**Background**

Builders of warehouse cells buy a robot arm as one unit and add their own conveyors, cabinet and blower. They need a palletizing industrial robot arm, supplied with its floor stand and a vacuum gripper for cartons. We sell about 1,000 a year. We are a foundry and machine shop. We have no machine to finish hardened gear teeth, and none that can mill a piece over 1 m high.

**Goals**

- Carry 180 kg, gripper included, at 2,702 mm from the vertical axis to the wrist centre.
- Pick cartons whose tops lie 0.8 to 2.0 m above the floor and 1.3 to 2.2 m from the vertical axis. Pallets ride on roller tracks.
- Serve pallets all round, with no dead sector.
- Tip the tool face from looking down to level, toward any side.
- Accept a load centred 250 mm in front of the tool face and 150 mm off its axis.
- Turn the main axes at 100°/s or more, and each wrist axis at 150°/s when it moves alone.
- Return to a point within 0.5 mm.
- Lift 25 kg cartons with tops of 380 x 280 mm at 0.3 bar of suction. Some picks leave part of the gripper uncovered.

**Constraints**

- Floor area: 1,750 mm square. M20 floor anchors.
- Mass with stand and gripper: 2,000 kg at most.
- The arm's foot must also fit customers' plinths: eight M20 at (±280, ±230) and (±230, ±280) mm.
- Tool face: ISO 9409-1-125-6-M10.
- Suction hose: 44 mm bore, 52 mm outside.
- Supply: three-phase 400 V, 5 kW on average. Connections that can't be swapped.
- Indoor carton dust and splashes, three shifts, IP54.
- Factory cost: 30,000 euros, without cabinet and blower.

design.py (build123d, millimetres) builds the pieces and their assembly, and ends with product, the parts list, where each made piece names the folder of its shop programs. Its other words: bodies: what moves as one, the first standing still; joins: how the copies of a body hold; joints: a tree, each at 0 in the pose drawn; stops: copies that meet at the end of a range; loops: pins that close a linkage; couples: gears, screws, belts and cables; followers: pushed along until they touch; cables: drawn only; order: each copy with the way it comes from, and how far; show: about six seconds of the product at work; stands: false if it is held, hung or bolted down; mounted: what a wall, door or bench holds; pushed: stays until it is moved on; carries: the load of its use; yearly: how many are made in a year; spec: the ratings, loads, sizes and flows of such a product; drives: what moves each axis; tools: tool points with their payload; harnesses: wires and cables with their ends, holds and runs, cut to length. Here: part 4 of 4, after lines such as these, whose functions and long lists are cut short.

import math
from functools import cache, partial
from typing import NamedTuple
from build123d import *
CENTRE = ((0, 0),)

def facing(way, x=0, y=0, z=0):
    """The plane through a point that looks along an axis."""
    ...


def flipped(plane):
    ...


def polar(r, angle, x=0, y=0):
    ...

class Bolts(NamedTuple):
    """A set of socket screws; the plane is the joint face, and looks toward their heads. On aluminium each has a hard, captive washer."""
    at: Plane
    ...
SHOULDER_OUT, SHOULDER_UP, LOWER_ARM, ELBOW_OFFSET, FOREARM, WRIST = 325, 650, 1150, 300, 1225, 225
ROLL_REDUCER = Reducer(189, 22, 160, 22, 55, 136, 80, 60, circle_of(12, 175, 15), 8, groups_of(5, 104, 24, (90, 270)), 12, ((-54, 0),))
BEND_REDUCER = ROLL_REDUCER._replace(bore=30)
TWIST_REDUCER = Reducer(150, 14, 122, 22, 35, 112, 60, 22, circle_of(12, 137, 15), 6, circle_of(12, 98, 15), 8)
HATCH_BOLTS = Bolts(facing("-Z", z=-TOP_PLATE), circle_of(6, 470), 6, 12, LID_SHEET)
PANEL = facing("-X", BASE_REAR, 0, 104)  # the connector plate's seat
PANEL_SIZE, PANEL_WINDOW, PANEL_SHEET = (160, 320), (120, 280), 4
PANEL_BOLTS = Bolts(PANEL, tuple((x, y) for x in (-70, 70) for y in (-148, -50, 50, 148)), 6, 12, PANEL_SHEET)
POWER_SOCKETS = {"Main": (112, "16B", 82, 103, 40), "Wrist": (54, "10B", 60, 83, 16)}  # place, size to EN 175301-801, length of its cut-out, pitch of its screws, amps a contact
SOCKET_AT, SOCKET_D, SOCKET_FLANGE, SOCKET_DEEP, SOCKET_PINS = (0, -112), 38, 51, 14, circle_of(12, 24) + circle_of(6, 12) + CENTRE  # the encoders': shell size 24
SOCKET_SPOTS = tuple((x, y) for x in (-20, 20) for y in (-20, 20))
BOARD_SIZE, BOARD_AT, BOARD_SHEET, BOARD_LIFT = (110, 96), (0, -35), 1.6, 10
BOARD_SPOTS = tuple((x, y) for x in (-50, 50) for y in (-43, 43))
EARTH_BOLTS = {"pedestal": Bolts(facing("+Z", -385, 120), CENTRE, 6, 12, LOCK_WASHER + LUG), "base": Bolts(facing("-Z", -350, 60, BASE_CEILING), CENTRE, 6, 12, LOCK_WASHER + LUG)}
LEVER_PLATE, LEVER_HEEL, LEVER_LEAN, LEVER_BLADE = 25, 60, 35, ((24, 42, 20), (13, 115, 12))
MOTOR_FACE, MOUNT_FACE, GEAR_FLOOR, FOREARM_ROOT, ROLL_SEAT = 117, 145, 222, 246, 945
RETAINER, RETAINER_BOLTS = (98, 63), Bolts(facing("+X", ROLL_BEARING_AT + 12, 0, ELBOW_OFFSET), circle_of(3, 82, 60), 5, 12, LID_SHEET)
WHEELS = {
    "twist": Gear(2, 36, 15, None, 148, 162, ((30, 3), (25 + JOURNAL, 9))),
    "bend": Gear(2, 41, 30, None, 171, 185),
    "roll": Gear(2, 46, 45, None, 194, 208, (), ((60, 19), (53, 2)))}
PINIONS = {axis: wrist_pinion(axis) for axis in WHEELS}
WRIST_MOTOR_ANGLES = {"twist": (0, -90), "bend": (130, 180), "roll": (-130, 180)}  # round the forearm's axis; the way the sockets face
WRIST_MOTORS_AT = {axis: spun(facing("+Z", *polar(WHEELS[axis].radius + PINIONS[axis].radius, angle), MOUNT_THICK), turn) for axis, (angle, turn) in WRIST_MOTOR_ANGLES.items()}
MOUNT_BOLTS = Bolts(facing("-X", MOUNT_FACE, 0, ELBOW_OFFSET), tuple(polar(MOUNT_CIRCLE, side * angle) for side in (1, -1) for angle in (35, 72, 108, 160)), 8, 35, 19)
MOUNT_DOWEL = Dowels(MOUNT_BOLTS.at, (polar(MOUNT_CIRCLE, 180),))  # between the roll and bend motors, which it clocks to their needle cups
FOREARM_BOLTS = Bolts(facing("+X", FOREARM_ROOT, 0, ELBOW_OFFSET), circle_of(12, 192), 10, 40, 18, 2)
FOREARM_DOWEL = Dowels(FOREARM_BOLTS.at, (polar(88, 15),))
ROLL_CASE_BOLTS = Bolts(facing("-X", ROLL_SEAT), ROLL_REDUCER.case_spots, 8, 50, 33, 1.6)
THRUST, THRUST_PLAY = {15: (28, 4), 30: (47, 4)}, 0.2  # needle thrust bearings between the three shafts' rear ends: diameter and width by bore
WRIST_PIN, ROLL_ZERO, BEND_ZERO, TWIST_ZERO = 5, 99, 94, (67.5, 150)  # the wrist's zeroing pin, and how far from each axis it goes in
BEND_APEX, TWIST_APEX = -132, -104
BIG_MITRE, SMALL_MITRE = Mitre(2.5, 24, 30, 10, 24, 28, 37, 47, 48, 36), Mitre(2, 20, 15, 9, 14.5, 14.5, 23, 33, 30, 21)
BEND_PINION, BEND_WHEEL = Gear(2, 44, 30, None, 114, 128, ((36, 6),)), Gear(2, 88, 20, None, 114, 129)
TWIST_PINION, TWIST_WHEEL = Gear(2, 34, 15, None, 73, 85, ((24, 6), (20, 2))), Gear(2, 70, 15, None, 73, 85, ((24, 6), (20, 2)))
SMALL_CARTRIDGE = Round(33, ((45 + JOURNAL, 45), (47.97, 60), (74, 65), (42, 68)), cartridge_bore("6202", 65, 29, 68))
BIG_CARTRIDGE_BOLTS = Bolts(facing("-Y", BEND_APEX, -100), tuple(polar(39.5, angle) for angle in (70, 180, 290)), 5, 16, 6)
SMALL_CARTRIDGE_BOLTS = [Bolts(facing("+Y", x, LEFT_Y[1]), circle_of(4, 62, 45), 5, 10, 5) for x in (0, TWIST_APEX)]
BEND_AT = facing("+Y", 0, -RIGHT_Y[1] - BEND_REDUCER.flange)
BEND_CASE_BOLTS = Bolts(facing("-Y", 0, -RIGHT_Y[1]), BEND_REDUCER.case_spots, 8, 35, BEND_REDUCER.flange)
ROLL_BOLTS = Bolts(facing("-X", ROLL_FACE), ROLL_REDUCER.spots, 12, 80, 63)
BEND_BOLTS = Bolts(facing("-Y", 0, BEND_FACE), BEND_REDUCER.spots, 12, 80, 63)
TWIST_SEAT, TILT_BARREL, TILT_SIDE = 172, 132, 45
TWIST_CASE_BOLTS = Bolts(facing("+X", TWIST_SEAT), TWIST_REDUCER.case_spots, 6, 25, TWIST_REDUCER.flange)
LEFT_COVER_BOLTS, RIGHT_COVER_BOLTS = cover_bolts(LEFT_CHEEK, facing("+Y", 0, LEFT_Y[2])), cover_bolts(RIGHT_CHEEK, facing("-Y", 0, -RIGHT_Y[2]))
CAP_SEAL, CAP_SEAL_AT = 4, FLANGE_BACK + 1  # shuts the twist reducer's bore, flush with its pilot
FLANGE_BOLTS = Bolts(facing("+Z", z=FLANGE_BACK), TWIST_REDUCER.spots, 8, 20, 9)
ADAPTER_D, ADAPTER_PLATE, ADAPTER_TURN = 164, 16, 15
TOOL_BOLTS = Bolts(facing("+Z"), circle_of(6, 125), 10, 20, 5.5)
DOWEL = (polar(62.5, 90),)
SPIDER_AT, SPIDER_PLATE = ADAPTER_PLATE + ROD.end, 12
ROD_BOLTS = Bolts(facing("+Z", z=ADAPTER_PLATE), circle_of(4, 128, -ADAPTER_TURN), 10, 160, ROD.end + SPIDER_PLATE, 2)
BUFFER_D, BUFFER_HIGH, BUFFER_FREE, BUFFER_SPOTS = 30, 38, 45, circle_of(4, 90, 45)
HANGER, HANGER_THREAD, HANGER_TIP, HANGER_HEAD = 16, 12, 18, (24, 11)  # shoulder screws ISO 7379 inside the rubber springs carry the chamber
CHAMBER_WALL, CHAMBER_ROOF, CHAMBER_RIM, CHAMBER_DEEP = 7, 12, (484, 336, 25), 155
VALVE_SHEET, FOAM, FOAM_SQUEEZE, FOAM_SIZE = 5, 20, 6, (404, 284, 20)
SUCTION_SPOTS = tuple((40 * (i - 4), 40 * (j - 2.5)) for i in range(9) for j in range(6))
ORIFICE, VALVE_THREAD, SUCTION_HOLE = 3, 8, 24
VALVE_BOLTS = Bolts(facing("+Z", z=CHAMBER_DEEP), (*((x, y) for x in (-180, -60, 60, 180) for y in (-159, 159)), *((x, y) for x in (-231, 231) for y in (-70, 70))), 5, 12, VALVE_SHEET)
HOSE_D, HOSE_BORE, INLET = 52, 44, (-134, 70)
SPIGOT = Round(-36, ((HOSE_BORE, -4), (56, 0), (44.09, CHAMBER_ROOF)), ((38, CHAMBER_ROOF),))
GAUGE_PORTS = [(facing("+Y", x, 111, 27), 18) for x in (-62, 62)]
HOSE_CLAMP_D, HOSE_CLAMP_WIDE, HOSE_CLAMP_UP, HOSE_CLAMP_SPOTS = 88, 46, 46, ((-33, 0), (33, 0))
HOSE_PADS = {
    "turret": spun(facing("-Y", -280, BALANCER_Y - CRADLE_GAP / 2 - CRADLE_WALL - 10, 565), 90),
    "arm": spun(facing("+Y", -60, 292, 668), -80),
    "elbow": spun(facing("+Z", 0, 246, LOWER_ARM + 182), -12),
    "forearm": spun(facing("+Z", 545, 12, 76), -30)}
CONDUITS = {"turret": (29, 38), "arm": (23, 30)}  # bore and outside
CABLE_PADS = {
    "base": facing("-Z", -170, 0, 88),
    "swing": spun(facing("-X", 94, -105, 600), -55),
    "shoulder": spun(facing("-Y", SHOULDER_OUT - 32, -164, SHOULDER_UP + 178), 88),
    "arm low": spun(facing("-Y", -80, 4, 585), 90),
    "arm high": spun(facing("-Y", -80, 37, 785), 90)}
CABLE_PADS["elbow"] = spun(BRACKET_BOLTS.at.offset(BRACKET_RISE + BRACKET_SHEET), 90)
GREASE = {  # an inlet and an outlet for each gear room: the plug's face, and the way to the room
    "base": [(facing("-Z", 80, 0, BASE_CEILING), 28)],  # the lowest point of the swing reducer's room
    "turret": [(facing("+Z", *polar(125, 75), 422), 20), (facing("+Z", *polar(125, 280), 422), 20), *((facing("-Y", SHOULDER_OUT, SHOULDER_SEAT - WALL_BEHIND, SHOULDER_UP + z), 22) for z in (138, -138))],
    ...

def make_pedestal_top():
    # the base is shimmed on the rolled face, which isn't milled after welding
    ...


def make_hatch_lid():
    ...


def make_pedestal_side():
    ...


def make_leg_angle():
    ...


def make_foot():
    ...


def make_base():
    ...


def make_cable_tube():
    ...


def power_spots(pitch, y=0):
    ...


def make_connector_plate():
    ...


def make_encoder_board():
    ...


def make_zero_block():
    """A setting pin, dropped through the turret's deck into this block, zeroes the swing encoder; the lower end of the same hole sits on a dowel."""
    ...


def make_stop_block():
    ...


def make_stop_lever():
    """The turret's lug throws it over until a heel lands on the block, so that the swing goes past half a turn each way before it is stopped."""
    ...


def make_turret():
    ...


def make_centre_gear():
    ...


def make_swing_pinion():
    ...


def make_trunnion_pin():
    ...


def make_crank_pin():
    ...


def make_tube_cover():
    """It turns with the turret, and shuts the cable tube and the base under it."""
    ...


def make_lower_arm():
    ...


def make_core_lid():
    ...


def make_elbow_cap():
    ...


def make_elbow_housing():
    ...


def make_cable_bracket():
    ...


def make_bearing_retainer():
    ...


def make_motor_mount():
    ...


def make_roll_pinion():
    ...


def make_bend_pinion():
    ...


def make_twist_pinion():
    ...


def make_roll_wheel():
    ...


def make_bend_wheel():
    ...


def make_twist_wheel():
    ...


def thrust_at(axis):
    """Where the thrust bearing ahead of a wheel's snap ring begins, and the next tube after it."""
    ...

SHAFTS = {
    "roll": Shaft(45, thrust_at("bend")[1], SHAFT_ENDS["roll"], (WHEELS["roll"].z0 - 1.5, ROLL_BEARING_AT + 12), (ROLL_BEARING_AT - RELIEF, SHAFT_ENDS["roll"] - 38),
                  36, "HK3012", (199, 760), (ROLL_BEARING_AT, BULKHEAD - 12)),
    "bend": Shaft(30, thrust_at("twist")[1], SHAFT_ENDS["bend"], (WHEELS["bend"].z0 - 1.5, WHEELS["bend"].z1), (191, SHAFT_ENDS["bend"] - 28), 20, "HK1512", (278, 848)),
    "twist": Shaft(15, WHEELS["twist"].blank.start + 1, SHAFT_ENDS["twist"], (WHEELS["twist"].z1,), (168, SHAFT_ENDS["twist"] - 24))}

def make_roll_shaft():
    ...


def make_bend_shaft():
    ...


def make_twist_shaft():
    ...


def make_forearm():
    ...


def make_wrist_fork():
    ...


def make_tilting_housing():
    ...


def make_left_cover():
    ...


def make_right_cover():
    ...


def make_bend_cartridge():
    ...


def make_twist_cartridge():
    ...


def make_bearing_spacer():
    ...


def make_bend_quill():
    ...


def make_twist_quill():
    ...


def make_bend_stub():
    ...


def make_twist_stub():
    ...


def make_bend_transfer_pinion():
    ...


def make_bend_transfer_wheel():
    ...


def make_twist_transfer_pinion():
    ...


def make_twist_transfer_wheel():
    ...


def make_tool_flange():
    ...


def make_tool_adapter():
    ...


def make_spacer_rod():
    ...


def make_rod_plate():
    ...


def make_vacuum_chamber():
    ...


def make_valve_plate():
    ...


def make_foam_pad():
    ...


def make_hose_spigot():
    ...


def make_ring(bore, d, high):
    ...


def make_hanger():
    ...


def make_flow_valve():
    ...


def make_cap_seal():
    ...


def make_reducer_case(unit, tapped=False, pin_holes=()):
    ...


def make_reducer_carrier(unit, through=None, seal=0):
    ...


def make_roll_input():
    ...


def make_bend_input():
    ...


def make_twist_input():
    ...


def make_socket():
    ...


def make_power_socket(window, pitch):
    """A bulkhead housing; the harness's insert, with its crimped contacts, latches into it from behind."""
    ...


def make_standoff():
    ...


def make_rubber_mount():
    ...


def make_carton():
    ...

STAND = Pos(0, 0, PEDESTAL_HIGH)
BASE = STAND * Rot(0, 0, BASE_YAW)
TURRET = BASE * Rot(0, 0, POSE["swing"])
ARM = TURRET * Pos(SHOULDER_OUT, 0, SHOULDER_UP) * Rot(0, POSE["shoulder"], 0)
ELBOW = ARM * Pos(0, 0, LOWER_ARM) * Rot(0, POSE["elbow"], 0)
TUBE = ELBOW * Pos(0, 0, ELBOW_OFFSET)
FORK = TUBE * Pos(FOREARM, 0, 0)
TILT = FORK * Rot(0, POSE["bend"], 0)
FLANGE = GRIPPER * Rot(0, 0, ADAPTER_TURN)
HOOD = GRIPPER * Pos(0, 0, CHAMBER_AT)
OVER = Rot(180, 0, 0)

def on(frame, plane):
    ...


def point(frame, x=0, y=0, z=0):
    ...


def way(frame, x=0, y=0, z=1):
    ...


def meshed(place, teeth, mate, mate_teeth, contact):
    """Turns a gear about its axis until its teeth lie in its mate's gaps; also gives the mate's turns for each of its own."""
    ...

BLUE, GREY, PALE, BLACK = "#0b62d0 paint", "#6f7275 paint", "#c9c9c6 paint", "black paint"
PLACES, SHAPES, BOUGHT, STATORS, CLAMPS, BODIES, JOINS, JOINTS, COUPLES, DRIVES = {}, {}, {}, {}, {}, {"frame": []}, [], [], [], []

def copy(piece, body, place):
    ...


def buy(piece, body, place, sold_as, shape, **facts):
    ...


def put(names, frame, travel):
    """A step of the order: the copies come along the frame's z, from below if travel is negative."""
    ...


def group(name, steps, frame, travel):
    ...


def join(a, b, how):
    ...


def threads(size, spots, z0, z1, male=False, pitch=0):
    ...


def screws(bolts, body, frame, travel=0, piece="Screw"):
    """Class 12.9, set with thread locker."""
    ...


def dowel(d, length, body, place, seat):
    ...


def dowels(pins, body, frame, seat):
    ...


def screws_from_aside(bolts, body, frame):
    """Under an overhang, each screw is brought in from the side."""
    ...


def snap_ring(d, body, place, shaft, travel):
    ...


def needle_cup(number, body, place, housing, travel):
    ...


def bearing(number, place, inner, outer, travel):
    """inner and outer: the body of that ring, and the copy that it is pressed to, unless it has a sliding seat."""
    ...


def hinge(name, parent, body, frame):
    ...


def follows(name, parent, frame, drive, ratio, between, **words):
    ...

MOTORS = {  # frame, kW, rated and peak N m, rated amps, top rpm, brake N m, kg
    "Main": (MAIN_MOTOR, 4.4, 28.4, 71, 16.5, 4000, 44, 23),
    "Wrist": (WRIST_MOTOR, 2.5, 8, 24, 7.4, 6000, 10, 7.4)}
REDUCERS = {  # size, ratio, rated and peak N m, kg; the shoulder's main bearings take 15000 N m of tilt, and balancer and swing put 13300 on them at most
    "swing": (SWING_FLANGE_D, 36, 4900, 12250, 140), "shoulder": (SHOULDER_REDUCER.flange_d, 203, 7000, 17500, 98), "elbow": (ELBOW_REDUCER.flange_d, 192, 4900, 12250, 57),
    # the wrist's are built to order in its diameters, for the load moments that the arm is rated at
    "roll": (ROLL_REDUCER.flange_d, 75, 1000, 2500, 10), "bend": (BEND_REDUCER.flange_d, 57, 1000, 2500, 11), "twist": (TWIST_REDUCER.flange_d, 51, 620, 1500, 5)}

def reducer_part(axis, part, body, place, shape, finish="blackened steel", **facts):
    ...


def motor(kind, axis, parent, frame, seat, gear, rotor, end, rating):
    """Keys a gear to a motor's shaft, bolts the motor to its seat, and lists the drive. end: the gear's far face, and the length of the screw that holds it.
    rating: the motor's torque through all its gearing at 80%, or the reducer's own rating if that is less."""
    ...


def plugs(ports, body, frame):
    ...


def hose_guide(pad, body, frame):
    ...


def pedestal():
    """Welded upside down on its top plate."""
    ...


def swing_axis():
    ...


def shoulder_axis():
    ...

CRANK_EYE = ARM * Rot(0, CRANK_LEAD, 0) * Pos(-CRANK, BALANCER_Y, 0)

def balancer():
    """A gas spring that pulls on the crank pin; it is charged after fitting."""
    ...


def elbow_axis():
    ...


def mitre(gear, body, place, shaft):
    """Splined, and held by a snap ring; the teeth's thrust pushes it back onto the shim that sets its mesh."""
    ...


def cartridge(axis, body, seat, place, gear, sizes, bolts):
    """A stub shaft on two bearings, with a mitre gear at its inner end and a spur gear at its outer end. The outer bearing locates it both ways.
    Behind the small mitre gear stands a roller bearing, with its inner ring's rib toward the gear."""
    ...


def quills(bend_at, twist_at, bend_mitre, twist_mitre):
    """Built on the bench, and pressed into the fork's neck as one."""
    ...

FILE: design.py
def wrist_axes():
    """Motors, mount, forearm, reducers and covers are set on liquid gasket."""
    along, across = on(TUBE, facing("+X")), on(FORK, facing("+Y"))
    hinge("roll", "upper arm", "fork", on(TUBE, facing("+X", ROLL_SEAT)))
    hinge("bend", "fork", "tilting housing", across)
    hinge("twist", "tilting housing", "tool", FLANGE)
    fork, tilt, mount = copy("Wrist fork", "fork", FORK), copy("Tilting housing", "tilting housing", TILT), copy("Motor mount", "upper arm", on(ELBOW, MOUNT_BOLTS.at))

    # the three reducers
    roll_at, bend_at, twist_at = on(TUBE, facing("+X", ROLL_SEAT)), on(FORK, BEND_AT), on(TILT, TWIST_CASE_BOLTS.at)
    bend_in, twist_in = on(FORK, facing("-Y")), on(TILT, facing("+X"))
    roll = [reducer_part("roll", "input gear", "roll shaft", roll_at, make_roll_input, "steel"),
            reducer_part("roll", "carrier", "fork", roll_at, lambda: make_reducer_carrier(ROLL_REDUCER, ROLL_BOLTS)),
            reducer_part("roll", "case", "upper arm", roll_at, lambda: make_reducer_case(ROLL_REDUCER, True), BLACK, threads=threads(8, ROLL_REDUCER.case_spots, 0, ROLL_REDUCER.flange))]
    bend = [reducer_part("bend", "input gear", "bend input", bend_in, make_bend_input, "steel"),
            reducer_part("bend", "carrier", "tilting housing", on(TILT, BEND_AT), lambda: make_reducer_carrier(BEND_REDUCER, BEND_BOLTS)),
            reducer_part("bend", "case", "fork", bend_at, lambda: make_reducer_case(BEND_REDUCER))]
    twist = [reducer_part("twist", "input gear", "twist input", twist_in, make_twist_input, "steel"),
             reducer_part("twist", "carrier", "tool", FLANGE * Pos(0, 0, TWIST_SEAT - WRIST), lambda: make_reducer_carrier(TWIST_REDUCER), threads=threads(8, TWIST_REDUCER.spots, TWIST_REDUCER.face, TWIST_REDUCER.face - 16)),
             reducer_part("twist", "case", "tilting housing", twist_at, lambda: make_reducer_case(TWIST_REDUCER, pin_holes=(polar(*TWIST_ZERO),)), BLUE)]
    cap = buy("Cap seal", "tool", FLANGE * Pos(0, 0, CAP_SEAL_AT), f"rubber-covered end cap seal VK {TWIST_REDUCER.bore} x {CAP_SEAL}", make_cap_seal, material="rubber NBR", finish="black rubber")
    follows("roll shaft", "upper arm", along, "roll", REDUCERS["roll"][1], roll[:2], unit=True)
    follows("bend input", "fork", bend_in, "bend", -REDUCERS["bend"][1], bend[:2], unit=True)
    follows("twist input", "tilting housing", twist_in, "twist", REDUCERS["twist"][1], twist[:2], unit=True)

    # bend: middle tube, mitre pair, spur pair in the right cheek
    bend_wheel, seat = copy("Bend transfer wheel", "bend input", bend_in), on(FORK, facing("-Y", BEND_APEX))
    stub_at, ratio = meshed(seat, BEND_PINION.teeth, bend_in, BEND_WHEEL.teeth, FORK * Pos(-BEND_WHEEL.radius, 0, 0))
    driven, spur, bend_cartridge = cartridge("Bend", "bend stub", seat, stub_at, "Bend transfer pinion", BEND_PINION, BIG_CARTRIDGE_BOLTS)
    follows("bend stub", "fork", stub_at, "bend input", 1 / ratio, [spur, bend_wheel])
    r = BIG_MITRE.module * BIG_MITRE.teeth / 2
    quill_at, ratio = meshed(on(FORK, facing("-X", BEND_APEX)), BIG_MITRE.teeth, stub_at, BIG_MITRE.teeth, FORK * Pos(BEND_APEX - r, -r, 0))
    shaft_at = {"roll": along, "bend": quill_at * OVER * Pos(0, 0, -FOREARM - BEND_APEX)}
    driver, bend_mitre = mitre(BIG_MITRE, "bend shaft", quill_at, "Bend quill-1")
    follows("bend shaft", "fork", along, "bend stub", -1 / ratio, [driver, driven])

    # twist: inner shaft, mitre pair, spur pair in the left cheek, mitre pair at the wrist's centre
    last, last_mitre = mitre(SMALL_MITRE, "twist input", twist_in, twist[0])
    r = SMALL_MITRE.module * SMALL_MITRE.teeth / 2
    centre_at, ratio = meshed(across, SMALL_MITRE.teeth, twist_in, SMALL_MITRE.teeth, TILT * Pos(r, r, 0))
    driver, twist_wheel, centre_cartridge = cartridge("Twist", "twist centre stub", across, centre_at, "Twist transfer wheel", TWIST_WHEEL, SMALL_CARTRIDGE_BOLTS[0])
    follows("twist centre stub", "tilting housing", centre_at, "twist input", 1 / ratio, [driver, last])
    seat = on(FORK, facing("+Y", TWIST_APEX))
    stub_at, ratio = meshed(seat, TWIST_PINION.teeth, centre_at, TWIST_WHEEL.teeth, FORK * Pos(-TWIST_WHEEL.radius, 0, 0))
    driven, spur, rear_cartridge = cartridge("Twist", "twist rear stub", seat, stub_at, "Twist transfer pinion", TWIST_PINION, SMALL_CARTRIDGE_BOLTS[1])
    follows("twist rear stub", "fork", stub_at, "twist centre stub", 1 / ratio, [spur, twist_wheel])
    mitre_at, ratio = meshed(on(FORK, facing("-X", TWIST_APEX)), SMALL_MITRE.teeth, stub_at, SMALL_MITRE.teeth, FORK * Pos(TWIST_APEX - r, r, 0))
    shaft_at["twist"] = mitre_at * OVER * Pos(0, 0, -FOREARM - TWIST_APEX)
    driver, twist_mitre = mitre(SMALL_MITRE, "twist shaft", mitre_at, "Twist quill-1")
    follows("twist shaft", "fork", along, "twist rear stub", -1 / ratio, [driver, driven])
    shafts = {axis: copy(f"{axis.title()} shaft", f"{axis} shaft", place) for axis, place in shaft_at.items()}

    def clip(axis, k, travel):
        return snap_ring(SHAFTS[axis].d, f"{axis} shaft", shaft_at[axis] * Pos(0, 0, SHAFTS[axis].rings[k]), shafts[axis], travel)

    def tube(axis):
        shaft = SHAFTS[axis]
        return [{"put": [shafts[axis]]}, *(needle_cup(shaft.cup, f"{axis} shaft", along * Pos(0, 0, z), shafts[axis], travel) for z, travel in zip(shaft.cups, (-200, 200)))]

    def wheel(axis):
        return put(copy(f"{axis.title()} wheel", f"{axis} shaft", shaft_at[axis]), along, -100)

    def thrust(axis):
        bore, (d, wide) = SHAFTS[axis].d, THRUST[SHAFTS[axis].d]
        return put(buy(f"Thrust bearing {bore}", f"{axis} shaft", along * Pos(0, 0, thrust_at(axis)[0]), f"needle thrust bearing AXK {bore}{d} with two washers",
                       lambda: make_ring(bore + 0.1, d, wide), material="bearing steel 100Cr6", finish="steel"), along, -60)

    def roll_bearing(z, housing, travel):
        return bearing("6909", along * Pos(0, 0, z), ("roll shaft", shafts["roll"]), ("upper arm", housing), travel)

    wrist = [
        {"put": [fork]},
        *group("tilting unit", [
            {"put": [tilt]},
            *group("twist reducer", [{"put": twist}, bearing("6205", twist_in * Pos(0, 0, SMALL_MITRE.back), ("twist input", twist[0]), ("tilting housing", tilt), -40), *last_mitre], twist_in, 170),
            screws(TWIST_CASE_BOLTS, "tilting housing", TILT), put(join(cap, twist[1], "press"), FLANGE, 20), put(copy("Tool flange", "tool", FLANGE), FLANGE, 30), screws(FLANGE_BOLTS, "tool", FLANGE),
            bearing("6909", across * Pos(0, 0, SMALL_CARTRIDGE.start), ("fork", "Twist cartridge-1"), ("tilting housing", tilt), 20), *plugs(GREASE["tilt"], "tilting housing", TILT)], twist_in, 200),
        *group("bend reducer", [{"put": bend}, *dowels(BEND_REDUCER.dowels, "tilting housing", on(TILT, BEND_AT), bend[1])], bend_at, -110),
        screws(BEND_BOLTS, "tilting housing", TILT), screws(BEND_CASE_BOLTS, "fork", FORK),
        *quills(quill_at, mitre_at, bend_mitre, twist_mitre), *bend_cartridge, *rear_cartridge, *centre_cartridge,
        put(bend_wheel, bend_in, 30), snap_ring(20, "bend input", bend_in * Pos(0, 0, BEND_WHEEL.z1), bend[0], 8),
        *(step for name, bolts in (("Left cover", LEFT_COVER_BOLTS), ("Right cover", RIGHT_COVER_BOLTS))
          for step in (put(copy(name, "fork", on(FORK, bolts.at)), on(FORK, bolts.at), 20), screws(bolts, "fork", FORK))),
        *plugs(GREASE["fork"], "fork", FORK),
        *group("roll reducer", [{"put": roll}, *dowels(ROLL_REDUCER.dowels, "fork", roll_at, roll[1])], along, -80), screws(ROLL_BOLTS, "fork", FORK)]

    # The shafts stay in the forearm, on bearings of their own; the wrist slides onto their splines, and comes off again with twelve screws.
    rear, front = SHAFTS["roll"].bearings
    steps = [
        *group("outer tube", [*tube("roll"), clip("roll", 1, -60), roll_bearing(rear, "Elbow housing-1", -60)], along, 60),
        put(copy("Bearing retainer", "upper arm", on(ELBOW, RETAINER_BOLTS.at)), along, 720), screws(RETAINER_BOLTS, "upper arm", ELBOW), *dowels(FOREARM_DOWEL, "upper arm", ELBOW, "Elbow housing-1"),
        put(copy("Forearm", "upper arm", TUBE), along, 720), *screws_from_aside(FOREARM_BOLTS, "upper arm", ELBOW), roll_bearing(front, "Forearm-1", 110),
        *hose_guide("forearm", "upper arm", TUBE), *plugs(GREASE["forearm"], "upper arm", TUBE), wheel("roll"), clip("roll", 0, -10),
        *group("middle tube", [*tube("bend"), thrust("bend"), clip("bend", 1, -30), wheel("bend"), clip("bend", 0, -10)], along, -850),
        *group("inner shaft", [{"put": [shafts["twist"]]}, thrust("twist"), clip("twist", 0, -40), wheel("twist"),
                               bearing("6905", along * Pos(0, 0, WHEELS["twist"].blank.start), ("twist shaft", "Twist wheel-1"), ("upper arm", mount), -20)], along, -870),
        *dowels(MOUNT_DOWEL, "upper arm", ELBOW, "Elbow housing-1"), put(mount, along, -30), screws(MOUNT_BOLTS, "upper arm", ELBOW), *group("wrist", wrist, along, 80), *screws_from_aside(ROLL_CASE_BOLTS, "upper arm", TUBE)]

    plate_at = on(ELBOW, MOUNT_BOLTS.at)
    for axis, screw, rating in (("roll", 80, (1000, 2500, 182)), ("bend", 80, (1000, 2500, 175, "roll")), ("twist", 20, (620, 1500, 265, "bend"))):
        contact = plate_at * Pos(*polar(WHEELS[axis].radius, WRIST_MOTOR_ANGLES[axis][0]))
        rotor, ratio = meshed(on(plate_at, flipped(WRIST_MOTORS_AT[axis])), PINIONS[axis].teeth, shaft_at[axis], WHEELS[axis].teeth, contact)
        pinion = copy(f"{axis.title()} pinion", f"{axis} rotor", rotor)
        follows(f"{axis} rotor", "upper arm", rotor, f"{axis} shaft", 1 / ratio, [pinion, f"{axis.title()} wheel-1"])
        steps += motor("Wrist", axis, "upper arm", plate_at, WRIST_MOTORS_AT[axis], pinion, rotor, (PINIONS[axis].blank.inside[0][1], screw), rating)
    return steps


PLATE = on(BASE, PANEL)
BOARD = PLATE * Pos(*BOARD_AT, -BOARD_LIFT) * OVER


def base_covers():
    """Both are set on liquid gasket. The three sockets differ, so that each of the cabinet's cables fits only its own."""
    steps = [{"put": [copy("Connector plate", "frame", PLATE)]}]
    for kind, (y, size, window, pitch, amps) in POWER_SOCKETS.items():
        place = PLATE * Pos(0, y, PANEL_SHEET)
        steps += [put(buy(f"{kind} power socket", "frame", place, f"heavy-duty bulkhead socket, size {size}, 18 crimp contacts and earth, 690 V {amps} A",
                          partial(make_power_socket, window, pitch), finish="zinc steel", grams=2 * pitch), place, 30), screws(Bolts(Plane.XY, power_spots(pitch), 4, 8, 4), "frame", place)]
    place = PLATE * Pos(*SOCKET_AT, PANEL_SHEET)
    steps += [put(buy("Flange socket", "frame", place, "screened circular flange socket, shell 24, 19 signal pins, keyed", make_socket, finish="zinc steel", grams=110), place, 30),
              screws(Bolts(Plane.XY, SOCKET_SPOTS, 4, 8, 4), "frame", place)]
    posts = [buy("Standoff", "frame", BOARD * Pos(*spot, -BOARD_LIFT), "hexagon standoff M3 x 10, male and female", make_standoff, material="brass C360", finish="brass",
                 threads=threads(3, CENTRE, 0, -PANEL_SHEET, True) + threads(3, CENTRE, BOARD_LIFT, 3)) for spot in BOARD_SPOTS]
    steps += [put(posts, BOARD, 10), put(copy("Encoder board", "frame", BOARD), BOARD, 20), screws(Bolts(Plane.XY, BOARD_SPOTS, 3, 6, BOARD_SHEET), "frame", BOARD)]
    return [*group("connector plate", steps, PLATE, 60), screws(PANEL_BOLTS, "frame", BASE),
            put(copy("Hatch lid", "frame", on(STAND, HATCH_BOLTS.at)), STAND, -30), screws(HATCH_BOLTS, "frame", STAND)]


def gripper():
    """For cartons to 25 kg. The valve plate is set with sealant. The chamber hangs on the heads of four shoulder screws;
    the rubber springs round them hold it there with 700 N each, and give only when the pad is run too hard onto a carton."""
    chamber, valves = copy("Vacuum chamber", "tool", HOOD), copy("Valve plate", "tool", on(HOOD, VALVE_BOLTS.at))
    foam = join(copy("Foam pad", "tool", HOOD * Pos(0, 0, CHAMBER_DEEP + VALVE_SHEET)), valves, "glue")
    mounts = [buy("Rubber mount", "tool", HOOD * Pos(*spot, -BUFFER_HIGH), f"hollow rubber spring {BUFFER_D} x {BUFFER_FREE} free, 100 N/mm", make_rubber_mount, material="rubber CR", finish="black rubber") for spot in BUFFER_SPOTS]
    hangers = [buy("Shoulder screw", "tool", HOOD * Pos(*spot) * OVER, f"socket shoulder screw ISO 7379 {HANGER} x {BUFFER_HIGH + SPIDER_PLATE}", make_hanger, material="alloy steel 42CrMo4", finish="zinc steel",
                   threads=threads(HANGER_THREAD, CENTRE, 0, -HANGER_TIP, True)) for spot in BUFFER_SPOTS]
    checks = [buy("Flow valve", "tool", HOOD * Pos(*spot, CHAMBER_DEEP) * OVER, f"self-closing vacuum flow valve, screw-in M{VALVE_THREAD}", make_flow_valve, material="aluminium 6061-T6", finish="aluminium",
                  threads=threads(VALVE_THREAD, CENTRE, 0, -VALVE_SHEET, True)) for spot in SUCTION_SPOTS]
    carton = buy("Carton", "tool", HOOD * Pos(0, 0, CHAMBER_DEEP + VALVE_SHEET + FOAM - FOAM_SQUEEZE), "filled carton 385 x 290 x 148", make_carton,
                 material="card", finish="#d59a5b paint", grams=5000, prop=True)
    cuff = buy("Hose cuff", "tool", HOOD * Pos(*INLET, SPIGOT.start), f"end cuff for a suction hose of {HOSE_BORE} mm bore", lambda: make_ring(HOSE_BORE - 1, HOSE_D + 1, 32), material="rubber NBR", finish="black rubber")
    clip = buy("Hose clip", "tool", HOOD * Pos(*INLET, SPIGOT.start + 10), "worm-drive hose clip DIN 3017, 40 to 60 mm", lambda: make_ring(HOSE_D, HOSE_D + 1.6, 12),
               material="stainless steel 304", finish="steel")
    return [dowel(10, 20, "tool", FLANGE * Pos(*DOWEL[0], -9), "Tool flange-1"), put(copy("Tool adapter", "tool", FLANGE), FLANGE, 30), screws(TOOL_BOLTS, "tool", FLANGE),
            put([copy("Spacer rod", "tool", FLANGE * Pos(*spot, ADAPTER_PLATE)) for spot in ROD_BOLTS.spots], FLANGE, 20),
            put(copy("Rod plate", "tool", FLANGE * Pos(0, 0, SPIDER_AT)), FLANGE, 20), screws(ROD_BOLTS, "tool", FLANGE),
            *group("gripper", [
                {"put": [chamber]}, put(join(copy("Hose spigot", "tool", on(HOOD, facing("-Z", *INLET)) * OVER), chamber, "press"), HOOD, -20), put(mounts, HOOD, -20),
                *plugs(GAUGE_PORTS, "tool", HOOD),
                *group("valve plate", [{"put": [valves]}, put(checks, HOOD, -10)], HOOD, 20), screws(VALVE_BOLTS, "tool", HOOD), put(foam, HOOD, 20)], HOOD, 30),
            put(hangers, HOOD, -70),
            put(join(cuff, "Hose spigot-1", "press"), HOOD, -40), put(join(clip, cuff, "clamp"), HOOD, -30), put(carton, HOOD, 30)]


ORDER = [*pedestal(), *swing_axis(), *shoulder_axis(), *elbow_axis(), *wrist_axes(), *balancer(), *base_covers(), *gripper()]


# ---------------------------------------------------------------- wiring

MOTOR_WIRES = {"Main": ("M23", 4, 10), "Wrist": ("M17", 1, 7)}  # plug, mm2, bore of the conduit that the plug's gland grips
MOTOR_CORES = (("U", "red"), ("V", "white"), ("W", "black"), ("PE", "green-yellow"), ("BRAKE+", "orange"), ("BRAKE-", "blue"))
LEADS = {  # where a motor's leads branch off, the way they leave its angled plugs, and their lengths
    "swing": ("swing fan", way(TURRET, 1, -0.5, 0), 225, 190), "shoulder": ("swing fan", way(TURRET, -1, 0, 0.3), 175, 200), "elbow": ("elbow fan", way(ELBOW, -0.3, 0, 1), 185, 175),
    "roll": ("elbow fan", way(ELBOW, 0, -1, -0.7), 210, 195), "bend": ("elbow fan", way(ELBOW, 0, -1, -0.9), 305, 280), "twist": ("elbow fan", way(ELBOW, 0, -1, -1), 340, 365)}


def power_end(kind):
    """The insert is crimped on and tested with the harness, on the bench."""
    y, size, *_, amps = POWER_SOCKETS[kind]
    back = PLATE * Pos(0, y, PANEL_SHEET - SOCKET_DEEP) * OVER
    return {"on": f"{kind} power socket-1", "by": "heavy-duty", "at": point(back), "out": way(back), "row": way(back, 1, 0, 0), "amps": amps, "keyed": f"size {size}"}


def arm_harness():
    ends, wires, cables = {"main": power_end("Main"), "wrist": power_end("Wrist")}, [], []
    for k, (axis, (kind, case, place)) in enumerate(STATORS.items()):
        (sizes, _, _, _, amps, *_), (plug, mm2, _) = MOTORS[kind], MOTOR_WIRES[kind]
        for name, by, (_, *mouth) in zip((axis, f"{axis} encoder"), (plug, "M12 8"), sizes.sockets):
            ends[name] = {"on": case, "by": by, "at": point(place, *mouth), "out": way(place, z=-1), "exit": LEADS[axis][1], "keyed": "numbered sleeves, and leads too short to be swapped"}
        ends[f"J{k + 1}"] = {"board": "Encoder board-1", "ref": f"J{k + 1}", "keyed": f"coding key in slot {k + 1} of plug and header"}
        for pin, (core, colour) in enumerate(MOTOR_CORES, 1):
            size, load = (0.5, 1) if "BRAKE" in core else (mm2, 0 if core == "PE" else amps)
            wires.append([core if core == "PE" else f"{axis.upper()}_{core}", f"{'main' if k < 3 else 'wrist'}.{6 * (k % 3) + pin}", f"{axis}.{pin}", f"{size} mm2 PTFE flex 600 V {colour}", load])
        cores = (("+5V", "red", 0.12), ("GND", "black", 0.12), (f"D{k + 1}+", "blue", 0.01), (f"D{k + 1}-", "white", 0.01), ("VBAT", "orange", 0.001), ("GND", "grey", 0.001), ("SCREEN", "drain", 0))
        cables.append({"kind": "3x2x0.25 screened twisted pair robot cable", "from": f"J{k + 1}", "to": f"{axis} encoder", "cores": [[net, str(pin), str(pin), *rest] for pin, (net, *rest) in enumerate(cores, 1)]})
    ends["shoulder encoder"]["keyed"] = "glued sleeve, 90 mm from the fan, that binds this lead to its motor's power lead, which is too short for the swing motor"
    for k, (name, socket) in enumerate(zip(EARTH_BOLTS, ("main", "wrist")), 1):
        stud = on(BASE, EARTH_BOLTS[name].at)
        ends[f"{name} earth"] = {"on": f"Earth screw M6x12-{k}", "by": "ring M6", "at": point(stud), "out": way(BASE, 1, -0.4, 0), "row": way(stud)}
        wires.append(["PE", f"{socket}.19", f"{name} earth.1", "4 mm2 PTFE flex 600 V green-yellow"])

    def breakout(frame, at, along):
        return {"at": point(frame, *at), "along": way(frame, *along)}

    def sleeved(*via):
        return {"via": via, "cover": "sleeve"}

    def conduit(bore, *via):
        return {"via": via, "cover": f"conduit {bore}"}

    holds = {**{f"{pad} clamp": CLAMPS[pad] for pad in CABLE_PADS}, "gland": CLAMPS["gland"], "base fan": breakout(BASE, (-250, 0, 65), (1, 0, 0)),
             "swing fan": breakout(TURRET, (71, -154, 634), (0, -0.82, 0.57)), "elbow fan": breakout(ELBOW, (0, -197, 60), (0, 0, 1))}
    runs = [
        sleeved("main", 275, "base fan"), sleeved("wrist", 255, "base fan"), *([f"J{k}", 295, "base fan"] for k in range(1, 7)), *([f"{name} earth", 185, "base fan"] for name in EARTH_BOLTS),
        sleeved("base fan", 80, "base clamp", 570, point(BASE, -40, 0, 90), point(BASE, z=200), "gland"),  # the cores lie loose in their sleeve, to twist in the tube
        conduit(CONDUITS["turret"][0], "gland", 200, "swing clamp", 60, "swing fan"),
        conduit(CONDUITS["arm"][0], "swing fan", 345, point(TURRET, 130, -205, 720), point(TURRET, 255, -200, 765), "shoulder clamp", 780, point(ARM, -190, -110, 340), "arm low clamp",
                206, "arm high clamp", 560, point(ARM, -90, -135, 945), "elbow clamp", 60, "elbow fan"),
        *(run for axis, (fan, _, power, encoder) in LEADS.items() for run in (conduit(MOTOR_WIRES[STATORS[axis][0]][2], fan, power, axis), [fan, encoder, f"{axis} encoder"]))]
    return {"name": "Arm", "after": "Trunnion pin-2", "ends": ends, "holds": holds, "runs": runs, "wires": wires, "cables": cables}


def board_harness():
    nets = (("+5V_IN", "red", 0.75), ("GND", "black", 0.75), *((f"D{k}{sign}", colour, 0.01) for k in range(1, 7) for sign, colour in (("+", "blue"), ("-", "white"))), ("SCREEN", "green", 0))
    cups = PLATE * Pos(*SOCKET_AT, PANEL_SHEET - SOCKET_DEEP) * OVER
    socket = {"on": "Flange socket-1", "by": "solder", "at": point(cups), "out": way(cups), "pins": {str(k): point(cups, *spot) for k, spot in enumerate(SOCKET_PINS[:len(nets)], 1)}}
    return {"name": "Encoder link", "after": "Encoder board-1", "ends": {"socket": socket, "J7": {"board": "Encoder board-1", "ref": "J7"}},
            "runs": [{"via": ["socket", 85, "J7"], "cover": "twisted"}], "wires": [[net, f"socket.{pin}", f"J7.{pin}", f"0.25 mm2 {colour}", amps] for pin, (net, colour, amps) in enumerate(nets, 1)]}

def vacuum_hose():
    """From the swivel coupling on the turret to the gripper. The cell's line hangs from that coupling in a free loop to its blower, which has the release valve and the vacuum switch.
    The hose slides and turns in all three rings, and draws on the loop round the balancer as elbow and wrist fold. With it fitted, the cell keeps the wrist's axes within a quarter turn."""
    def clamp(pad):
        return HOSE_PADS[pad].location * Pos(0, 0, HOSE_CLAMP_UP)

    frames = {"turret": TURRET, "lower arm": ARM, "upper arm": TUBE, "tool": HOOD}
    stations = {"turret": (clamp("turret") * Pos(HOSE_CLAMP_WIDE / 2 + 2, 0), (-390, 40, 700), (-530, 115, 750), (-565, 215, 805), (-565, 305, 745), (-495, 385, 645), (-350, 400, 600), (-130, 400, 640), (80, 420, 780)),
                "lower arm": ((-250, 430, 195), (-190, 400, 380), (-125, 345, 540), clamp("arm"), (-105, 360, 815), (-190, 360, 950), (-205, 340, 1135), (-145, 290, 1280), clamp("elbow")),
                "upper arm": ((120, 250, -25), (295, 205, 20), (440, 105, 85), clamp("forearm"), (765, -25, 185), (995, -40, 250)),
                "tool": ((-146, 70, -510), (-144, 70, -230), facing("+X", *INLET, -5).location)}
    stops = [(body, frames[body] * (Pos(stop) if isinstance(stop, tuple) else stop), isinstance(stop, tuple)) for body in stations for stop in stations[body]]
    return {"d": HOSE_D, "finish": "#55565a plastic",
            "through": [[body, point(at), list((stops[k + 1][1].position - stops[k - 1][1].position).normalized()) if free else way(at, 1, 0, 0)] for k, (body, at, free) in enumerate(stops)]}


def copies(piece, shape):
    return [place * shape for place in PLACES[piece]]


def bought(piece):
    return copies(piece, SHAPES[piece]())


if __name__ == "__main__":
    assembly = Compound(children=[
        PLACES["Pedestal top"][0] * make_pedestal_top(),  # Pedestal top-1
        *copies("Leg angle", make_leg_angle()),  # Leg angle
        *copies("Pedestal side", make_pedestal_side()),  # Pedestal side
        *copies("Foot", make_foot()),  # Foot
        PLACES["Base"][0] * make_base(),  # Base-1
        PLACES["Cable tube"][0] * make_cable_tube(),  # Cable tube-1
        PLACES["Turret"][0] * make_turret(),  # Turret-1
        *bought("Swing reducer case"),  # Swing reducer case
        *bought("Swing reducer carrier"),  # Swing reducer carrier
        *bought("Swing reducer input gear"),  # Swing reducer input gear
        PLACES["Centre gear"][0] * make_centre_gear(),  # Centre gear-1
        PLACES["Swing pinion"][0] * make_swing_pinion(),  # Swing pinion-1
        *bought("Lip seal"),  # Lip seal
        *bought("Hose coupling"),  # Hose coupling
        *bought("Earth lock washer"),  # Earth lock washer
        *bought("Earth screw M6x12"),  # Earth screw M6x12
        *bought("Dowel 16x40"),  # Dowel 16x40
        *bought("Bearing 6824 inner ring"),  # Bearing 6824 inner ring
        *bought("Bearing 6824 outer ring"),  # Bearing 6824 outer ring
        *bought("Key 10x8x36"),  # Key 10x8x36
        *bought("Screw M12x35"),  # Screw M12x35
        *bought("O-ring 229.5"),  # O-ring 229.5
        *bought("Dowel 10x20"),  # Dowel 10x20
        PLACES["Zero block"][0] * make_zero_block(),  # Zero block-1
        *bought("Screw M10x40"),  # Screw M10x40
        PLACES["Stop block"][0] * make_stop_block(),  # Stop block-1
        PLACES["Stop lever"][0] * make_stop_lever(),  # Stop lever-1
        *bought("Dowel 16x80"),  # Dowel 16x80
        *bought("Screw M12x50"),  # Screw M12x50
        *bought("Screw M16x60"),  # Screw M16x60
        *bought("O-ring 94.5"),  # O-ring 94.5
        *bought("Screw M5x12"),  # Screw M5x12
        *bought("Grommet"),  # Grommet
        *bought("Cable clamp 25"),  # Cable clamp 25
        *bought("Screw M6x55"),  # Screw M6x55
        *bought("Screw M20x50"),  # Screw M20x50
        *bought("Screw plug"),  # Screw plug
        *bought("Cable gland"),  # Cable gland
        PLACES["Tube cover"][0] * make_tube_cover(),  # Tube cover-1
        *bought("Cable clamp 38"),  # Cable clamp 38
        *bought("Cable clamp 30"),  # Cable clamp 30
        *bought("Hose clamp"),  # Hose clamp
        *bought("Screw M8x20"),  # Screw M8x20
        *bought("Main motor stator"),  # Main motor stator
        *bought("Main motor rotor"),  # Main motor rotor
        *bought("O-ring 124.5"),  # O-ring 124.5
        *bought("Washer 8.4x42"),  # Washer 8.4x42
        *bought("Shoulder reducer case"),  # Shoulder reducer case
        *bought("Shoulder reducer carrier"),  # Shoulder reducer carrier
        *bought("Shoulder reducer input gear"),  # Shoulder reducer input gear
        *bought("End buffer"),  # End buffer
        *bought("Screw M12x40"),  # Screw M12x40
        *bought("Screw M8x100"),  # Screw M8x100
        PLACES["Lower arm"][0] * make_lower_arm(),  # Lower arm-1
        *bought("Screw M16x50"),  # Screw M16x50
        *copies("Core lid", make_core_lid()),  # Core lid
        *bought("Screw M6x12"),  # Screw M6x12
        *bought("Hose guide"),  # Hose guide
        *bought("Elbow reducer case"),  # Elbow reducer case
        *bought("Elbow reducer carrier"),  # Elbow reducer carrier
        *bought("Elbow reducer input gear"),  # Elbow reducer input gear
        PLACES["Elbow housing"][0] * make_elbow_housing(),  # Elbow housing-1
        *bought("Needle bearing HK3512"),  # Needle bearing HK3512
        *bought("Screw M16x45"),  # Screw M16x45
        PLACES["Elbow cap"][0] * make_elbow_cap(),  # Elbow cap-1
        PLACES["Cable bracket"][0] * make_cable_bracket(),  # Cable bracket-1
        PLACES["Wrist fork"][0] * make_wrist_fork(),  # Wrist fork-1
        PLACES["Tilting housing"][0] * make_tilting_housing(),  # Tilting housing-1
        PLACES["Motor mount"][0] * make_motor_mount(),  # Motor mount-1
        *bought("Roll reducer input gear"),  # Roll reducer input gear
        *bought("Roll reducer carrier"),  # Roll reducer carrier
        *bought("Roll reducer case"),  # Roll reducer case
        *bought("Bend reducer input gear"),  # Bend reducer input gear
        *bought("Bend reducer carrier"),  # Bend reducer carrier
        *bought("Bend reducer case"),  # Bend reducer case
        *bought("Twist reducer input gear"),  # Twist reducer input gear
        *bought("Twist reducer carrier"),  # Twist reducer carrier
        *bought("Twist reducer case"),  # Twist reducer case
        PLACES["Bend transfer wheel"][0] * make_bend_transfer_wheel(),  # Bend transfer wheel-1
        PLACES["Bend cartridge"][0] * make_bend_cartridge(),  # Bend cartridge-1
        PLACES["Bend stub"][0] * make_bend_stub(),  # Bend stub-1
        PLACES["Bend transfer pinion"][0] * make_bend_transfer_pinion(),  # Bend transfer pinion-1
        *bought("Mitre gear 24T"),  # Mitre gear 24T
        *bought("Shim 30"),  # Shim 30
        *bought("Snap ring 30"),  # Snap ring 30
        *bought("Bearing 6906 inner ring"),  # Bearing 6906 inner ring
        *bought("Bearing 6906 outer ring"),  # Bearing 6906 outer ring
        *bought("Bore ring 47"),  # Bore ring 47
        *bought("Screw M5x16"),  # Screw M5x16
        *bought("Mitre gear 20T"),  # Mitre gear 20T
        *bought("Shim 15"),  # Shim 15
        *bought("Snap ring 15"),  # Snap ring 15
        *copies("Twist cartridge", make_twist_cartridge()),  # Twist cartridge
        *copies("Twist stub", make_twist_stub()),  # Twist stub
        PLACES["Twist transfer wheel"][0] * make_twist_transfer_wheel(),  # Twist transfer wheel-1
        *bought("Bearing 6202 inner ring"),  # Bearing 6202 inner ring
        *bought("Bearing 6202 outer ring"),  # Bearing 6202 outer ring
        *bought("Bore ring 35"),  # Bore ring 35
        *bought("Bearing NJ202 inner ring"),  # Bearing NJ202 inner ring
        *bought("Bearing NJ202 outer ring"),  # Bearing NJ202 outer ring
        *bought("Screw M5x10"),  # Screw M5x10
        PLACES["Twist transfer pinion"][0] * make_twist_transfer_pinion(),  # Twist transfer pinion-1
        PLACES["Roll shaft"][0] * make_roll_shaft(),  # Roll shaft-1
        PLACES["Bend shaft"][0] * make_bend_shaft(),  # Bend shaft-1
        PLACES["Twist shaft"][0] * make_twist_shaft(),  # Twist shaft-1
        *bought("Bearing 6205 inner ring"),  # Bearing 6205 inner ring
        *bought("Bearing 6205 outer ring"),  # Bearing 6205 outer ring
        *bought("Screw M6x25"),  # Screw M6x25
        *bought("Cap seal"),  # Cap seal
        PLACES["Tool flange"][0] * make_tool_flange(),  # Tool flange-1
        *bought("Bearing 6909 inner ring"),  # Bearing 6909 inner ring
        *bought("Bearing 6909 outer ring"),  # Bearing 6909 outer ring
        *bought("Screw M12x80"),  # Screw M12x80
        *bought("Screw M8x35"),  # Screw M8x35
        PLACES["Bend quill"][0] * make_bend_quill(),  # Bend quill-1
        PLACES["Twist quill"][0] * make_twist_quill(),  # Twist quill-1
        *bought("Needle bearing HK1512"),  # Needle bearing HK1512
        *bought("Bearing 6902 inner ring"),  # Bearing 6902 inner ring
        *bought("Bearing 6902 outer ring"),  # Bearing 6902 outer ring
        *bought("Bore ring 28"),  # Bore ring 28
        *bought("Bearing 6306 inner ring"),  # Bearing 6306 inner ring
        *bought("Bearing 6306 outer ring"),  # Bearing 6306 outer ring
        PLACES["Bearing spacer"][0] * make_bearing_spacer(),  # Bearing spacer-1
        *bought("Bearing 6910 inner ring"),  # Bearing 6910 inner ring
        *bought("Bearing 6910 outer ring"),  # Bearing 6910 outer ring
        *bought("Snap ring 20"),  # Snap ring 20
        PLACES["Left cover"][0] * make_left_cover(),  # Left cover-1
        PLACES["Right cover"][0] * make_right_cover(),  # Right cover-1
        *bought("Needle bearing HK3012"),  # Needle bearing HK3012
        *bought("Snap ring 45"),  # Snap ring 45
        PLACES["Bearing retainer"][0] * make_bearing_retainer(),  # Bearing retainer-1
        PLACES["Forearm"][0] * make_forearm(),  # Forearm-1
        *bought("Washer screw M10x40"),  # Washer screw M10x40
        PLACES["Roll wheel"][0] * make_roll_wheel(),  # Roll wheel-1
        *bought("Thrust bearing 30"),  # Thrust bearing 30
        PLACES["Bend wheel"][0] * make_bend_wheel(),  # Bend wheel-1
        *bought("Thrust bearing 15"),  # Thrust bearing 15
        PLACES["Twist wheel"][0] * make_twist_wheel(),  # Twist wheel-1
        *bought("Bearing 6905 inner ring"),  # Bearing 6905 inner ring
        *bought("Bearing 6905 outer ring"),  # Bearing 6905 outer ring
        *bought("Washer screw M8x50"),  # Washer screw M8x50
        PLACES["Roll pinion"][0] * make_roll_pinion(),  # Roll pinion-1
        *bought("Wrist motor stator"),  # Wrist motor stator
        *bought("Wrist motor rotor"),  # Wrist motor rotor
        *bought("Key 6x6x28"),  # Key 6x6x28
        *bought("Washer 6.4x26"),  # Washer 6.4x26
        *bought("Screw M6x80"),  # Screw M6x80
        *bought("Screw M6x20"),  # Screw M6x20
        PLACES["Bend pinion"][0] * make_bend_pinion(),  # Bend pinion-1
        PLACES["Twist pinion"][0] * make_twist_pinion(),  # Twist pinion-1
        *bought("Balancer cylinder"),  # Balancer cylinder
        *bought("Balancer rod"),  # Balancer rod
        PLACES["Crank pin"][0] * make_crank_pin(),  # Crank pin-1
        *bought("Screw M10x120"),  # Screw M10x120
        *copies("Trunnion pin", make_trunnion_pin()),  # Trunnion pin
        PLACES["Connector plate"][0] * make_connector_plate(),  # Connector plate-1
        *bought("Main power socket"),  # Main power socket
        *bought("Screw M4x8"),  # Screw M4x8
        *bought("Wrist power socket"),  # Wrist power socket
        *bought("Flange socket"),  # Flange socket
        *bought("Standoff"),  # Standoff
        PLACES["Encoder board"][0] * make_encoder_board(),  # Encoder board-1
        *bought("Screw M3x6"),  # Screw M3x6
        PLACES["Hatch lid"][0] * make_hatch_lid(),  # Hatch lid-1
        PLACES["Vacuum chamber"][0] * make_vacuum_chamber(),  # Vacuum chamber-1
        PLACES["Valve plate"][0] * make_valve_plate(),  # Valve plate-1
        PLACES["Foam pad"][0] * make_foam_pad(),  # Foam pad-1
        *bought("Rubber mount"),  # Rubber mount
        *bought("Shoulder screw"),  # Shoulder screw
        *bought("Flow valve"),  # Flow valve
        *bought("Carton"),  # Carton
        *bought("Hose cuff"),  # Hose cuff
        *bought("Hose clip"),  # Hose clip
        PLACES["Tool adapter"][0] * make_tool_adapter(),  # Tool adapter-1
        *bought("Screw M10x20"),  # Screw M10x20
        *copies("Spacer rod", make_spacer_rod()),  # Spacer rod
        PLACES["Rod plate"][0] * make_rod_plate(),  # Rod plate-1
        *bought("Washer screw M10x160"),  # Washer screw M10x160
        PLACES["Hose spigot"][0] * make_hose_spigot(),  # Hose spigot-1
    ])

MADE = {
    ("mild steel S235", PALE): ["Pedestal top", "Pedestal side", "Leg angle", "Foot"],
    ("mild steel S235", GREY): ["Connector plate", "Hatch lid"],
    ("mild steel S235", BLUE): ["Core lid", "Cable bracket"],
    ("cast iron", GREY): ["Base"],
    ("ductile iron", BLUE): ["Turret", "Lower arm", "Wrist fork", "Tilting housing"],
    ("aluminium A356", BLUE): ["Elbow housing", "Forearm", "Left cover", "Right cover"],
    ("aluminium A356", "#d3d8da paint"): ["Vacuum chamber"],
    ("aluminium 6061-T6", BLUE): ["Motor mount", "Tube cover"],
    ("steel C45", "zinc steel"): ["Tool adapter"],
    ("aluminium 6061-T6", "aluminium"): ["Spacer rod", "Rod plate", "Hose spigot"],
    ("aluminium 5052-H32", "aluminium"): ["Valve plate"],
    ("aluminium 1050-H14", BLUE): ["Elbow cap"],
    ("structural steel S355", "blackened steel"): ["Cable tube", "Bearing spacer", "Bearing retainer", "Stop lever"],
    ("steel C45", "blackened steel"): ["Zero block", "Stop block", "Bend cartridge", "Twist cartridge"],
    ("alloy steel 42CrMo4", "blackened steel"): ["Crank pin", "Tool flange"],
    ("alloy steel 42CrMo4", BLUE): ["Trunnion pin"],
    ("alloy steel 42CrMo4", "steel"): ["Roll shaft", "Bend shaft", "Twist shaft", "Bend quill", "Twist quill", "Bend stub", "Twist stub"],
    ("case-hardening steel 16MnCr5", "steel"): ["Centre gear", "Swing pinion", "Roll pinion", "Bend pinion", "Twist pinion", "Roll wheel", "Bend wheel", "Twist wheel",
                                                "Bend transfer pinion", "Bend transfer wheel", "Twist transfer pinion", "Twist transfer wheel"],
    ("foam", "black rubber"): ["Foam pad"],
    ("FR4", "green plastic"): ["Encoder board"]}
FEET = [f"Foot-{k + 1}" for k in range(4)]

product = {
    "name": "Six-axis palletizing robot arm with vacuum gripper",
    "yearly": 1000,
    "pieces": {**{name: {"folder": name.lower().replace(" ", "_"), "material": material, "finish": finish} for (material, finish), names in MADE.items() for name in names}, **BOUGHT},
    "bodies": BODIES,
    "joins": JOINS,
    "joints": JOINTS,
    "couples": COUPLES,
    "loops": [{"between": ["balancer rod", "lower arm"], "at": point(CRANK_EYE), "axis": way(ARM, 0, 1, 0)}],
    "followers": [{"joint": "stop lever", "between": ["Stop lever-1", "Turret-1"], "pushed": True}],
    "stops": [{"joint": "stop lever", "at": at, "between": ["Stop lever-1", "Stop block-1"]} for at in (0, 2 * LEVER_LEAN)],
    "drives": DRIVES,
    "tools": [{"on": "Tool flange-1", "at": point(FLANGE), "payload_kg": 180}],
    "carries": [{"on": ["Tool flange-1"], "newtons": 1766}],
    # The cabinet, with its breaker and fuses, is left out; its cables end at the three sockets on the base.
    #   Motor phases, 3 x 400 V, one amplifier for each axis: swing, shoulder and elbow 16.5 A (41 A peak) by the main power socket; roll, bend and twist 7.4 A (22 A peak) by the wrist power socket.
    #   Brakes, 24 V 1 A each, one relay output for each axis, by the same sockets. Each motor has its own earth wire.
    #   Encoders, 5 V 0.75 A in all, one RS-485 input for each axis, by the round socket and the encoder board, whose 3.6 V cell keeps their turn counts.
    #   Their screens are earthed through the board's standoffs, and go on to the cabinet.
    #   The stop buttons on cabinet and pendant open the contactors of the 400 V and the 24 V rail, so that all brakes fall in.
    "harnesses": [arm_harness(), board_harness()],
    "cables": [vacuum_hose()],
    "order": ORDER,
    "show": [
        {"move": {"shoulder": -25, "elbow": 5, "bend": 20}, "seconds": 1},
        {"move": {"swing": 85, "twist": 85, "roll": 25}, "seconds": 1.5},
        {"move": {"shoulder": 20, "elbow": -8, "bend": -12, "roll": 0}, "seconds": 1.2},
        {"move": {"shoulder": -50, "elbow": 10, "bend": 40}, "seconds": 1.2},
        {"move": {"swing": 0, "twist": 0, "shoulder": 0, "elbow": 0, "bend": 0}, "seconds": 1.6}],
    "stands": False,
    "mounted": FEET,  # by twelve M20 floor anchors, which belong to the site
    "spec": {"grams": 1720000,
             "volts": 400, "watts": 5000, "ip": 54, "mates": [["Tool flange-1", "PCD 125"]],
             "flows": [{"of": "air", "bar": 0.3, "in": point(HOOD, *SUCTION_SPOTS[0], CHAMBER_DEEP + VALVE_SHEET + 2), "out": point(HOOD, *INLET, SPIGOT.end - 2), "bore": ORIFICE - 1}]},
}
